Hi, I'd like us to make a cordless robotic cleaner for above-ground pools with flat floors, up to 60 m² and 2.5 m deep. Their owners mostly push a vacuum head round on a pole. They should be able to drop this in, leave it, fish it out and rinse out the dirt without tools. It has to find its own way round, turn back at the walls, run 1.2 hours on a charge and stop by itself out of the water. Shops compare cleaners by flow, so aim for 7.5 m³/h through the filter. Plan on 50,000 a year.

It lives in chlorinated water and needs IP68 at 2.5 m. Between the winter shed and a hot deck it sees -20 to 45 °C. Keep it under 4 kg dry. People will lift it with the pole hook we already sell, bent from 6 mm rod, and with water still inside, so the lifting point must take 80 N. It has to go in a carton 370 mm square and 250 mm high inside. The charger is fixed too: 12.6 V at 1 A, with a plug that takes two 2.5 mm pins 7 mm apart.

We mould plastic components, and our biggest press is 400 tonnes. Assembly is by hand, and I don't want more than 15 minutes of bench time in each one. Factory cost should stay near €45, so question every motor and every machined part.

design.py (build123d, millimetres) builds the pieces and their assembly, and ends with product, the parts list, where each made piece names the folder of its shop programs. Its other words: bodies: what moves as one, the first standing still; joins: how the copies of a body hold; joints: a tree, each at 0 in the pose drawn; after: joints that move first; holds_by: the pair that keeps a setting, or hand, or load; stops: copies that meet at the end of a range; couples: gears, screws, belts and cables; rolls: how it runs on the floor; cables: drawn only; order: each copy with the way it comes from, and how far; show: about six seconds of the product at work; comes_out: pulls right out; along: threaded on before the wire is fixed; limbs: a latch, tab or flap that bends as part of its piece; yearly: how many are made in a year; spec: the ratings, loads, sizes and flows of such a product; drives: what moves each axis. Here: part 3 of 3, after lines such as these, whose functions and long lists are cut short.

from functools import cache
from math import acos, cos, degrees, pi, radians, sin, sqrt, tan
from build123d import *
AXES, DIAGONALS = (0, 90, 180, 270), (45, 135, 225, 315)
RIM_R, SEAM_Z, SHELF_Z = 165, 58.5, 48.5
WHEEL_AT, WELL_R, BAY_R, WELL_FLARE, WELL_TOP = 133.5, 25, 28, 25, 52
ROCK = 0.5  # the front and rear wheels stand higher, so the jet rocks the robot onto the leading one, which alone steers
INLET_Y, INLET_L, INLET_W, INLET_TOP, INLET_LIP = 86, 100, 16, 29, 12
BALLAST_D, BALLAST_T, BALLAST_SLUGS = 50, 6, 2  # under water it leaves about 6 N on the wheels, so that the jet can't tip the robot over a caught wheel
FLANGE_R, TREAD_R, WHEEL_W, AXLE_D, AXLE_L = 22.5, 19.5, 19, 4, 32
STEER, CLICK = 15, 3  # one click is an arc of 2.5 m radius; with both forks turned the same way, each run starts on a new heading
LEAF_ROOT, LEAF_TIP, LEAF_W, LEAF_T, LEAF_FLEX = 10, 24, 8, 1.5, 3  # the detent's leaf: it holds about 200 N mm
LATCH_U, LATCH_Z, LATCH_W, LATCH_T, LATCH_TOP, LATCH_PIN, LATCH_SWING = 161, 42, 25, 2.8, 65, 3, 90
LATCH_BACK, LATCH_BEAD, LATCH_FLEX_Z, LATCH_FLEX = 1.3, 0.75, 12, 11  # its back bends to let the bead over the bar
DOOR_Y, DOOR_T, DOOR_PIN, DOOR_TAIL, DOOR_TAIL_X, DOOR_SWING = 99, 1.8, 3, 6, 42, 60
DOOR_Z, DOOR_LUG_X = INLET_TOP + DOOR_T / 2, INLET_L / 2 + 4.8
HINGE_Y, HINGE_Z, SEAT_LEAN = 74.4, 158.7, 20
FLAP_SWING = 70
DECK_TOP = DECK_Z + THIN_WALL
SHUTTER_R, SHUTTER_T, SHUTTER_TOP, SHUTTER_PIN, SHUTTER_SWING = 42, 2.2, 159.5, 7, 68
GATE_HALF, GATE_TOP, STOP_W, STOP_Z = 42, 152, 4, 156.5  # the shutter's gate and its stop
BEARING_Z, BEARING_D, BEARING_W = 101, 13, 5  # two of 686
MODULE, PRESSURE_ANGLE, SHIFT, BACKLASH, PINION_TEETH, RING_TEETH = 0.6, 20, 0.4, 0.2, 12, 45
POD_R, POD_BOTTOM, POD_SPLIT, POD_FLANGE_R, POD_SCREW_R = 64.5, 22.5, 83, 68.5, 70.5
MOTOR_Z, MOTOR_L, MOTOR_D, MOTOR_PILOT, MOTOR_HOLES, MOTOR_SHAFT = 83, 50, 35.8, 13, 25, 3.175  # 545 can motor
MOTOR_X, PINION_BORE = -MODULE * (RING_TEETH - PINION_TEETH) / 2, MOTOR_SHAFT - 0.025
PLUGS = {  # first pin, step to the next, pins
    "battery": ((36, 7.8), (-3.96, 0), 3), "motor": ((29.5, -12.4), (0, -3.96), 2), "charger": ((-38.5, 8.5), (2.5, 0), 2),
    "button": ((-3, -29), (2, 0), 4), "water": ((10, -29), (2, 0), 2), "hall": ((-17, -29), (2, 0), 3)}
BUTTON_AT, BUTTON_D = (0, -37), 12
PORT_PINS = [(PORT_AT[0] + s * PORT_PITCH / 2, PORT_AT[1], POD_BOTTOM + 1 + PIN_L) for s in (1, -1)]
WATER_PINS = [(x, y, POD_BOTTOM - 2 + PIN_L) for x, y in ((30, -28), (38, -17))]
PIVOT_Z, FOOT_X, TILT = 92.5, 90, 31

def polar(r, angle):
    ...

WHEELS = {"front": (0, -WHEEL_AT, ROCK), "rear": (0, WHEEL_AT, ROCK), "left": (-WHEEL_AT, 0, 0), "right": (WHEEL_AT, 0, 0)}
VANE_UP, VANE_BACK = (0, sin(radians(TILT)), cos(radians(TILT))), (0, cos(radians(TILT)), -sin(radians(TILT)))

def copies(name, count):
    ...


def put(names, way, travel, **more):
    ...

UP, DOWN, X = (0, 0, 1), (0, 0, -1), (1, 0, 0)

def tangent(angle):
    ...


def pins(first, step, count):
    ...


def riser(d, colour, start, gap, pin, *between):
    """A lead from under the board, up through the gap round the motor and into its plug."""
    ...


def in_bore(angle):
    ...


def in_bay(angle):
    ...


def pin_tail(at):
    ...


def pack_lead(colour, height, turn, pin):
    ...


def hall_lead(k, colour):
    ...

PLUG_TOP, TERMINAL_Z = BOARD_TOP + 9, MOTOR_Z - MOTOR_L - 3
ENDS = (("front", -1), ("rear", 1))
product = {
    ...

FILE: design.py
    "joints": [
        *[{"name": f"latch {k}", "type": "hinge", "on": "chassis", "moves": f"latch {k}", "at": [*polar(LATCH_U, a), LATCH_Z], "axis": tangent(a), "range": [0, LATCH_SWING],
           "after": {f"hook {k}": LATCH_FLEX}, "holds_by": [f"Latch-{k}", "Dome-1"]}
          for k, a in enumerate(DIAGONALS, 1)],
        {"name": "cover", "type": "slide", "on": "chassis", "moves": "cover", "at": [0, 0, SEAM_Z], "axis": list(UP), "range": [0, 70], "comes_out": True, "holds_by": "hand",
         "after": {f"latch {k}": LATCH_SWING for k in range(1, 5)}},
        {"name": "impeller", "type": "hinge", "on": "cover", "moves": "rotor", "at": [0, 0, BEARING_Z], "axis": list(UP)},
        {"name": "motor", "type": "hinge", "on": "cover", "moves": "armature", "at": [MOTOR_X, 0, MOTOR_Z], "axis": list(UP)},
        {"name": "shutter", "type": "hinge", "on": "cover", "moves": "shutter", "at": [0, 0, STOP_Z], "axis": list(UP), "range": [-2 * SHUTTER_SWING, 0], "holds_by": "load"},
        {"name": "vane", "type": "hinge", "on": "cover", "moves": "vane", "at": [0, 0, PIVOT_Z], "axis": list(X), "range": [0, 2 * TILT], "holds_by": "load"},
        *[{"name": f"{end} flap", "type": "hinge", "on": "cover", "moves": f"{end} flap", "at": [0, s * HINGE_Y, HINGE_Z], "axis": [s, 0, 0], "range": [0, FLAP_SWING],
            "holds_by": "load"} for end, s in ENDS],
        *[{"name": f"{end} door", "type": "hinge", "on": "chassis", "moves": f"{end} door", "at": [0, s * DOOR_Y, DOOR_Z], "axis": [-s, 0, 0], "range": [0, DOOR_SWING],
            "holds_by": "load"} for end, s in ENDS],
        *[{"name": f"{end} steering", "type": "hinge", "on": "chassis", "moves": f"{end} fork", "at": [0, s * WHEEL_AT, WELL_TOP], "axis": list(UP), "range": [-STEER, STEER],
            "after": {f"{end} detent": LEAF_FLEX}, "holds_by": [f"Fork-{k}", "Chassis-1"]} for k, (end, s) in enumerate(ENDS, 1)],
        *[{"name": f"{side} wheel", "type": "hinge", "on": "chassis" if x else f"{side} fork", "moves": f"{side} wheel", "at": [x, y, z + FLANGE_R], "axis": list(X)}
          for side, (x, y, z) in WHEELS.items()],
    ],
    "couples": [{"follows": "motor", "drive": "impeller", "ratio": RING_TEETH / PINION_TEETH, "between": ["Pinion-1", "Ring gear-1"]}],
    "limbs": [
        *[{"name": f"hook {k}", "of": f"Latch-{k}", "box": [[-8, -LATCH_W, LATCH_FLEX_Z], [4, LATCH_W, LATCH_TOP - LATCH_Z + 1]],
           "at": [*polar(LATCH_U + LATCH_T - LATCH_BACK / 2, a), LATCH_Z + LATCH_FLEX_Z], "axis": tangent(a), "range": [0, LATCH_FLEX]} for k, a in enumerate(DIAGONALS, 1)],
        *[{"name": f"{end} detent", "of": f"Fork-{k}", "box": [[-LEAF_W / 2 - 0.5, LEAF_ROOT, WELL_TOP - 1 - LEAF_T], [LEAF_W / 2 + 0.5, LEAF_TIP + 1, WELL_TOP + 1]],
           "at": [0, s * WHEEL_AT + LEAF_ROOT, ROCK + WELL_TOP - 0.5 - LEAF_T / 2], "axis": [-1, 0, 0], "range": [0, LEAF_FLEX]} for k, (end, s) in enumerate(ENDS, 1)],
    ],
    "stops": [
        *[{"joint": f"latch {k}", "at": LATCH_SWING, "between": [f"Latch-{k}", "Chassis-1"]} for k in range(1, 5)],
        {"joint": "cover", "at": 0, "between": ["Dome-1", "Chassis-1"]},
        *[{"joint": "shutter", "at": at, "between": ["Shutter-1", "Cap-1"]} for at in (-2 * SHUTTER_SWING, 0)],
        *[{"joint": "vane", "at": at, "between": ["Rocker-1", "Dome-1"]} for at in (0, 2 * TILT)],
        *[{"joint": f"{end} flap", "at": at, "between": [f"Outlet flap-{k}", "Cap-1"]} for k, (end, _) in enumerate(ENDS, 1) for at in (0, FLAP_SWING)],
        *[{"joint": f"{end} door", "at": at, "between": [f"Inlet door-{k}", "Chassis-1"]} for k, (end, _) in enumerate(ENDS, 1) for at in (0, DOOR_SWING)],
        *[{"joint": f"{end} steering", "at": at, "between": [f"Fork-{k}", "Chassis-1"]} for k, (end, _) in enumerate(ENDS, 1) for at in (-STEER, STEER)],
    ],
    "drives": [{"joint": "impeller", "by": ["Motor stator-1", "Motor rotor-1"], "rated": 0.14, "peak": 0.33, "speed": 7800, "brake": False}],
    "rolls": {"along": [0, -1, 0], "wheels": [[f"{side} wheel", f"Wheel-{k}"] for k, side in enumerate(WHEELS, 1)]},
    # Rails: pack 11.1 V (12.6 V full), 2.6 A running, behind a 5 A fuse; the shunt cuts it off at 6 A at once, and at 3.5 A after a second; 5 V, 30 mA from the board's regulator.
    # Charger: 12.6 V, 1 A, through a switch that the controller closes only while the pack's thermistor reads 0 to 45 C, and opens when the pack is full.
    # Pack and thermistor: plug J1. Motor: MOSFET bridge, plug J2, 20 AWG. Charging pins: J3. Button and its LED: J4; a press stops the bridge.
    # Water electrodes: J5, to an analogue input. Hall sensor: J6. It, the shunt's amplifier and the thermistor get their 5 V through a switch that is off in standby.
    # There is no brake, encoder or fan, and no lead leaves the pod.
    "cables": [
        *[pack_lead(colour, PLUG_TOP + 9 - 2.5 * k, 8 - k, pin) for k, (colour, pin) in enumerate(zip(("red", "yellow", "black"), pins(*PLUGS["battery"])))],
        riser(1.6, "red", (MOTOR_X + 2, 14, TERMINAL_Z), in_bore(-20), pins(*PLUGS["motor"])[0], ((6, 12, TERMINAL_Z), (1, -0.4, 0)), ((17, -1, TERMINAL_Z + 4), (0.5, -1, 0.7))),
        riser(1.6, "black", (MOTOR_X + 2, -14, TERMINAL_Z), in_bore(-32), pins(*PLUGS["motor"])[1], ((9, -12, TERMINAL_Z), X), ((17.5, -11.2, TERMINAL_Z + 8), (0.1, 0, 1))),
        *[riser(1.2, colour, pin_tail(at), in_bay(angle), pin) for colour, at, angle, pin in zip(("red", "black"), PORT_PINS[::-1], (194, 184), pins(*PLUGS["charger"]))],
        *[riser(1, colour, (BUTTON_AT[0] + x, BUTTON_AT[1] + y, POD_BOTTOM + 15), in_bore(angle), pin)
          for colour, (x, y), angle, pin in zip(("white", "black", "blue", "black"), ((-2.5, -2), (-2.5, 2), (2.5, 2), (2.5, -2)), (-100, -93, -87, -80), pins(*PLUGS["button"]))],
        *[riser(1, "green", pin_tail(at), in_bore(angle), pin) for at, angle, pin in zip(WATER_PINS, (-68, -60), pins(*PLUGS["water"]))],
        *[hall_lead(k, colour) for k, colour in enumerate(("red", "black", "white"))],
    ],
    "order": [
        {"group": "motor", "steps": [
            {"put": ["Motor stator-1", "Motor rotor-1"]}, put("Pinion-1", UP, 10), put("Motor bracket-1", UP, 20), put(copies("Motor screw", 2), UP, 10)]},
        {"group": "spindle", "steps": [{"put": ["Pump shaft-1"]}, put("Ring gear-1", UP, 55)]},
        {"group": "pod lid", "steps": [
            {"put": ["Pod lid-1"]}, *[put([f"Bearing outer ring-{k}", f"Bearing inner ring-{k}"], UP, 25) for k in (1, 2)], put("@spindle", DOWN, 75),
            put("Lip seal-1", UP, 45), put("Lip seal-2", UP, 40), put("Battery pad-1", DOWN, 20),
            put("@motor", DOWN, 25), put(copies("Bracket screw", 4), DOWN, 70), put("Hall board-1", DOWN, 10), put(copies("Hall screw", 2), DOWN, 15)]},
        {"group": "pod", "steps": [
            {"put": copies("Contact pin", 4)}, put("Pod cup-1", UP, 25), put("Button O-ring-1", DOWN, 10), put("Power button-1", DOWN, 20), put("Button nut-1", UP, 65),
                put("Desiccant-1", UP, 65),
            put("Control board-1", UP, 45), put(copies("Board screw", 4), UP, 50), put("Battery pack-1", UP, 60), put("Pod O-ring-1", UP, 10), put("@pod lid", UP, 65),
                put(copies("Pod screw", 8), UP, 30),
            put("Pump plate-1", UP, 60), put(copies("Plate screw", 4), UP, 30), put("Impeller-1", UP, 30), put("Impeller washer-1", UP, 15), put("Impeller nut-1", UP, 15)]},
        {"group": "cap", "steps": [
            {"put": ["Cap-1"]}, *[put(f"Outlet flap-{k}", (0, s, 0.5), 15) for k, (_, s) in enumerate(ENDS, 1)],
            put(["Flap pin-2", "Flap pin-3"], X, 12), put(["Flap pin-1", "Flap pin-4"], (-1, 0, 0), 12), put("Shutter-1", DOWN, 50)]},
        *[{"group": f"rocker {k}", "steps": [
            {"put": [f"Rocker-{k}"]}, put(f"Magnet-{k}", (s, 0, 0), 30), put(f"Counterweight-{k}", (s, 0, 0), 30),
                put(f"Counterweight screw-{k}", (-s, 0, 0), 18)]} for k, s in ((1, 1), (2, -1))],
        {"group": "cover", "steps": [
            {"put": ["Dome-1"]}, put("@cap", UP, 15), put(copies("Cap screw", 4), DOWN, 75), *[put(f"@rocker {k}", [-c for c in VANE_UP], 70) for k in (1, 2)],
            put(copies("Rocker housing", 2), DOWN, 45), put(copies("Housing screw", 4), DOWN, 50), put("@pod", DOWN, 100), put(copies("Mounting screw", 4), DOWN, 90),
            put("Handle-1", VANE_UP, 60), put(copies("Handle screw", 2), [-c for c in VANE_BACK], 25)]},
        *[{"group": f"castor {k}", "steps": [{"put": [f"Fork-{k}"]}, put(f"Wheel-{k}", DOWN, 40), put(f"Axle-{k}", X, 40)]} for k in range(1, 5)],
        {"group": "filter", "steps": [{"put": ["Filter mesh-1"]}, put("Filter tray-1", UP, 15), put(copies("Window mesh", 4), DOWN, 15), put("Filter foam-1", DOWN, 15)]},
        {"put": ["Chassis-1"]}, *[put(copies("Ballast", 4 * k + 4)[-4:], UP, 65) for k in range(BALLAST_SLUGS)],
        put(copies("Inlet door", 2), UP, 55), put(copies("Ballast lid", 4), UP, 55),
        put(copies("Drain valve", 4), DOWN, 20), put(copies("Drain mesh", 4), UP, 60), put(copies("Scraper", 2), DOWN, 15),
        *[put(f"@castor {k}", DOWN, 75) for k in range(1, 5)], put(copies("Stem O-ring", 4), UP, 12),
        put(["Stem clip-1", "Stem clip-3", "Stem clip-4"], (0, -1, 0), 14), put("Stem clip-2", (0, 1, 0), 14),
        put("@filter", UP, 35), put("@cover", UP, 70),
        *[put(f"Latch-{k}", DOWN, 20, turn={"at": [*polar(LATCH_U, a), LATCH_Z], "axis": tangent(a), "angle": LATCH_SWING}) for k, a in enumerate(DIAGONALS, 1)],
    ],
    "show": [
        *[{"move": {f"{end} {joint}": to for end, _ in ENDS}, "seconds": 0.15} for joint, to in (("detent", LEAF_FLEX), ("steering", CLICK), ("detent", 0))],
        {"move": {"impeller": 360, "rear flap": 60, "front door": 50, "rear door": 50}, "seconds": 0.6},
        {"move": {"impeller": 1800, "roll": 260}, "seconds": 1.7, "steady": True},
        {"move": {"rear flap": 0, "vane": TILT, "front door": 0, "rear door": 0}, "seconds": 0.6},
        {"move": {"impeller": 1440, "shutter": -2 * SHUTTER_SWING, "front flap": 60, "vane": 2 * TILT, "front door": 50, "rear door": 50}, "seconds": 0.7},
        {"move": {"impeller": 0, "roll": 0}, "seconds": 1.7, "steady": True},
        {"move": {"shutter": 0, "front flap": 0, "vane": 0, "front door": 0, "rear door": 0}, "seconds": 0.7},
    ],
    "spec": {
        "size": [2 * RIM_R, 2 * RIM_R, None], "grams": 3300, "volts": 11.1, "watts": 30, "run_hours": 1.2,
        "ip": 68, "depth_m": 2.5, "use": "swimming pool, outdoor, wet", "celsius": [-20, 45], "rpm": 4900,
        "loads": [{"on": "Handle-1", "newtons": 80, "way": list(VANE_UP)}],
        "flows": [{"of": "water", "bar": 0.1, "in": [0, -s * INLET_Y, INLET_LIP + 2], "out": [0, s * (HINGE_Y + 2), DECK_TOP + 14], "bore": 8,
                   "open": {f"{lead_end} door": DOOR_SWING, f"{end} flap": FLAP_SWING, "shutter": (s - 1) * SHUTTER_SWING}} for (end, s), (lead_end, _) in zip(ENDS, ENDS[::-1])],
    },
}
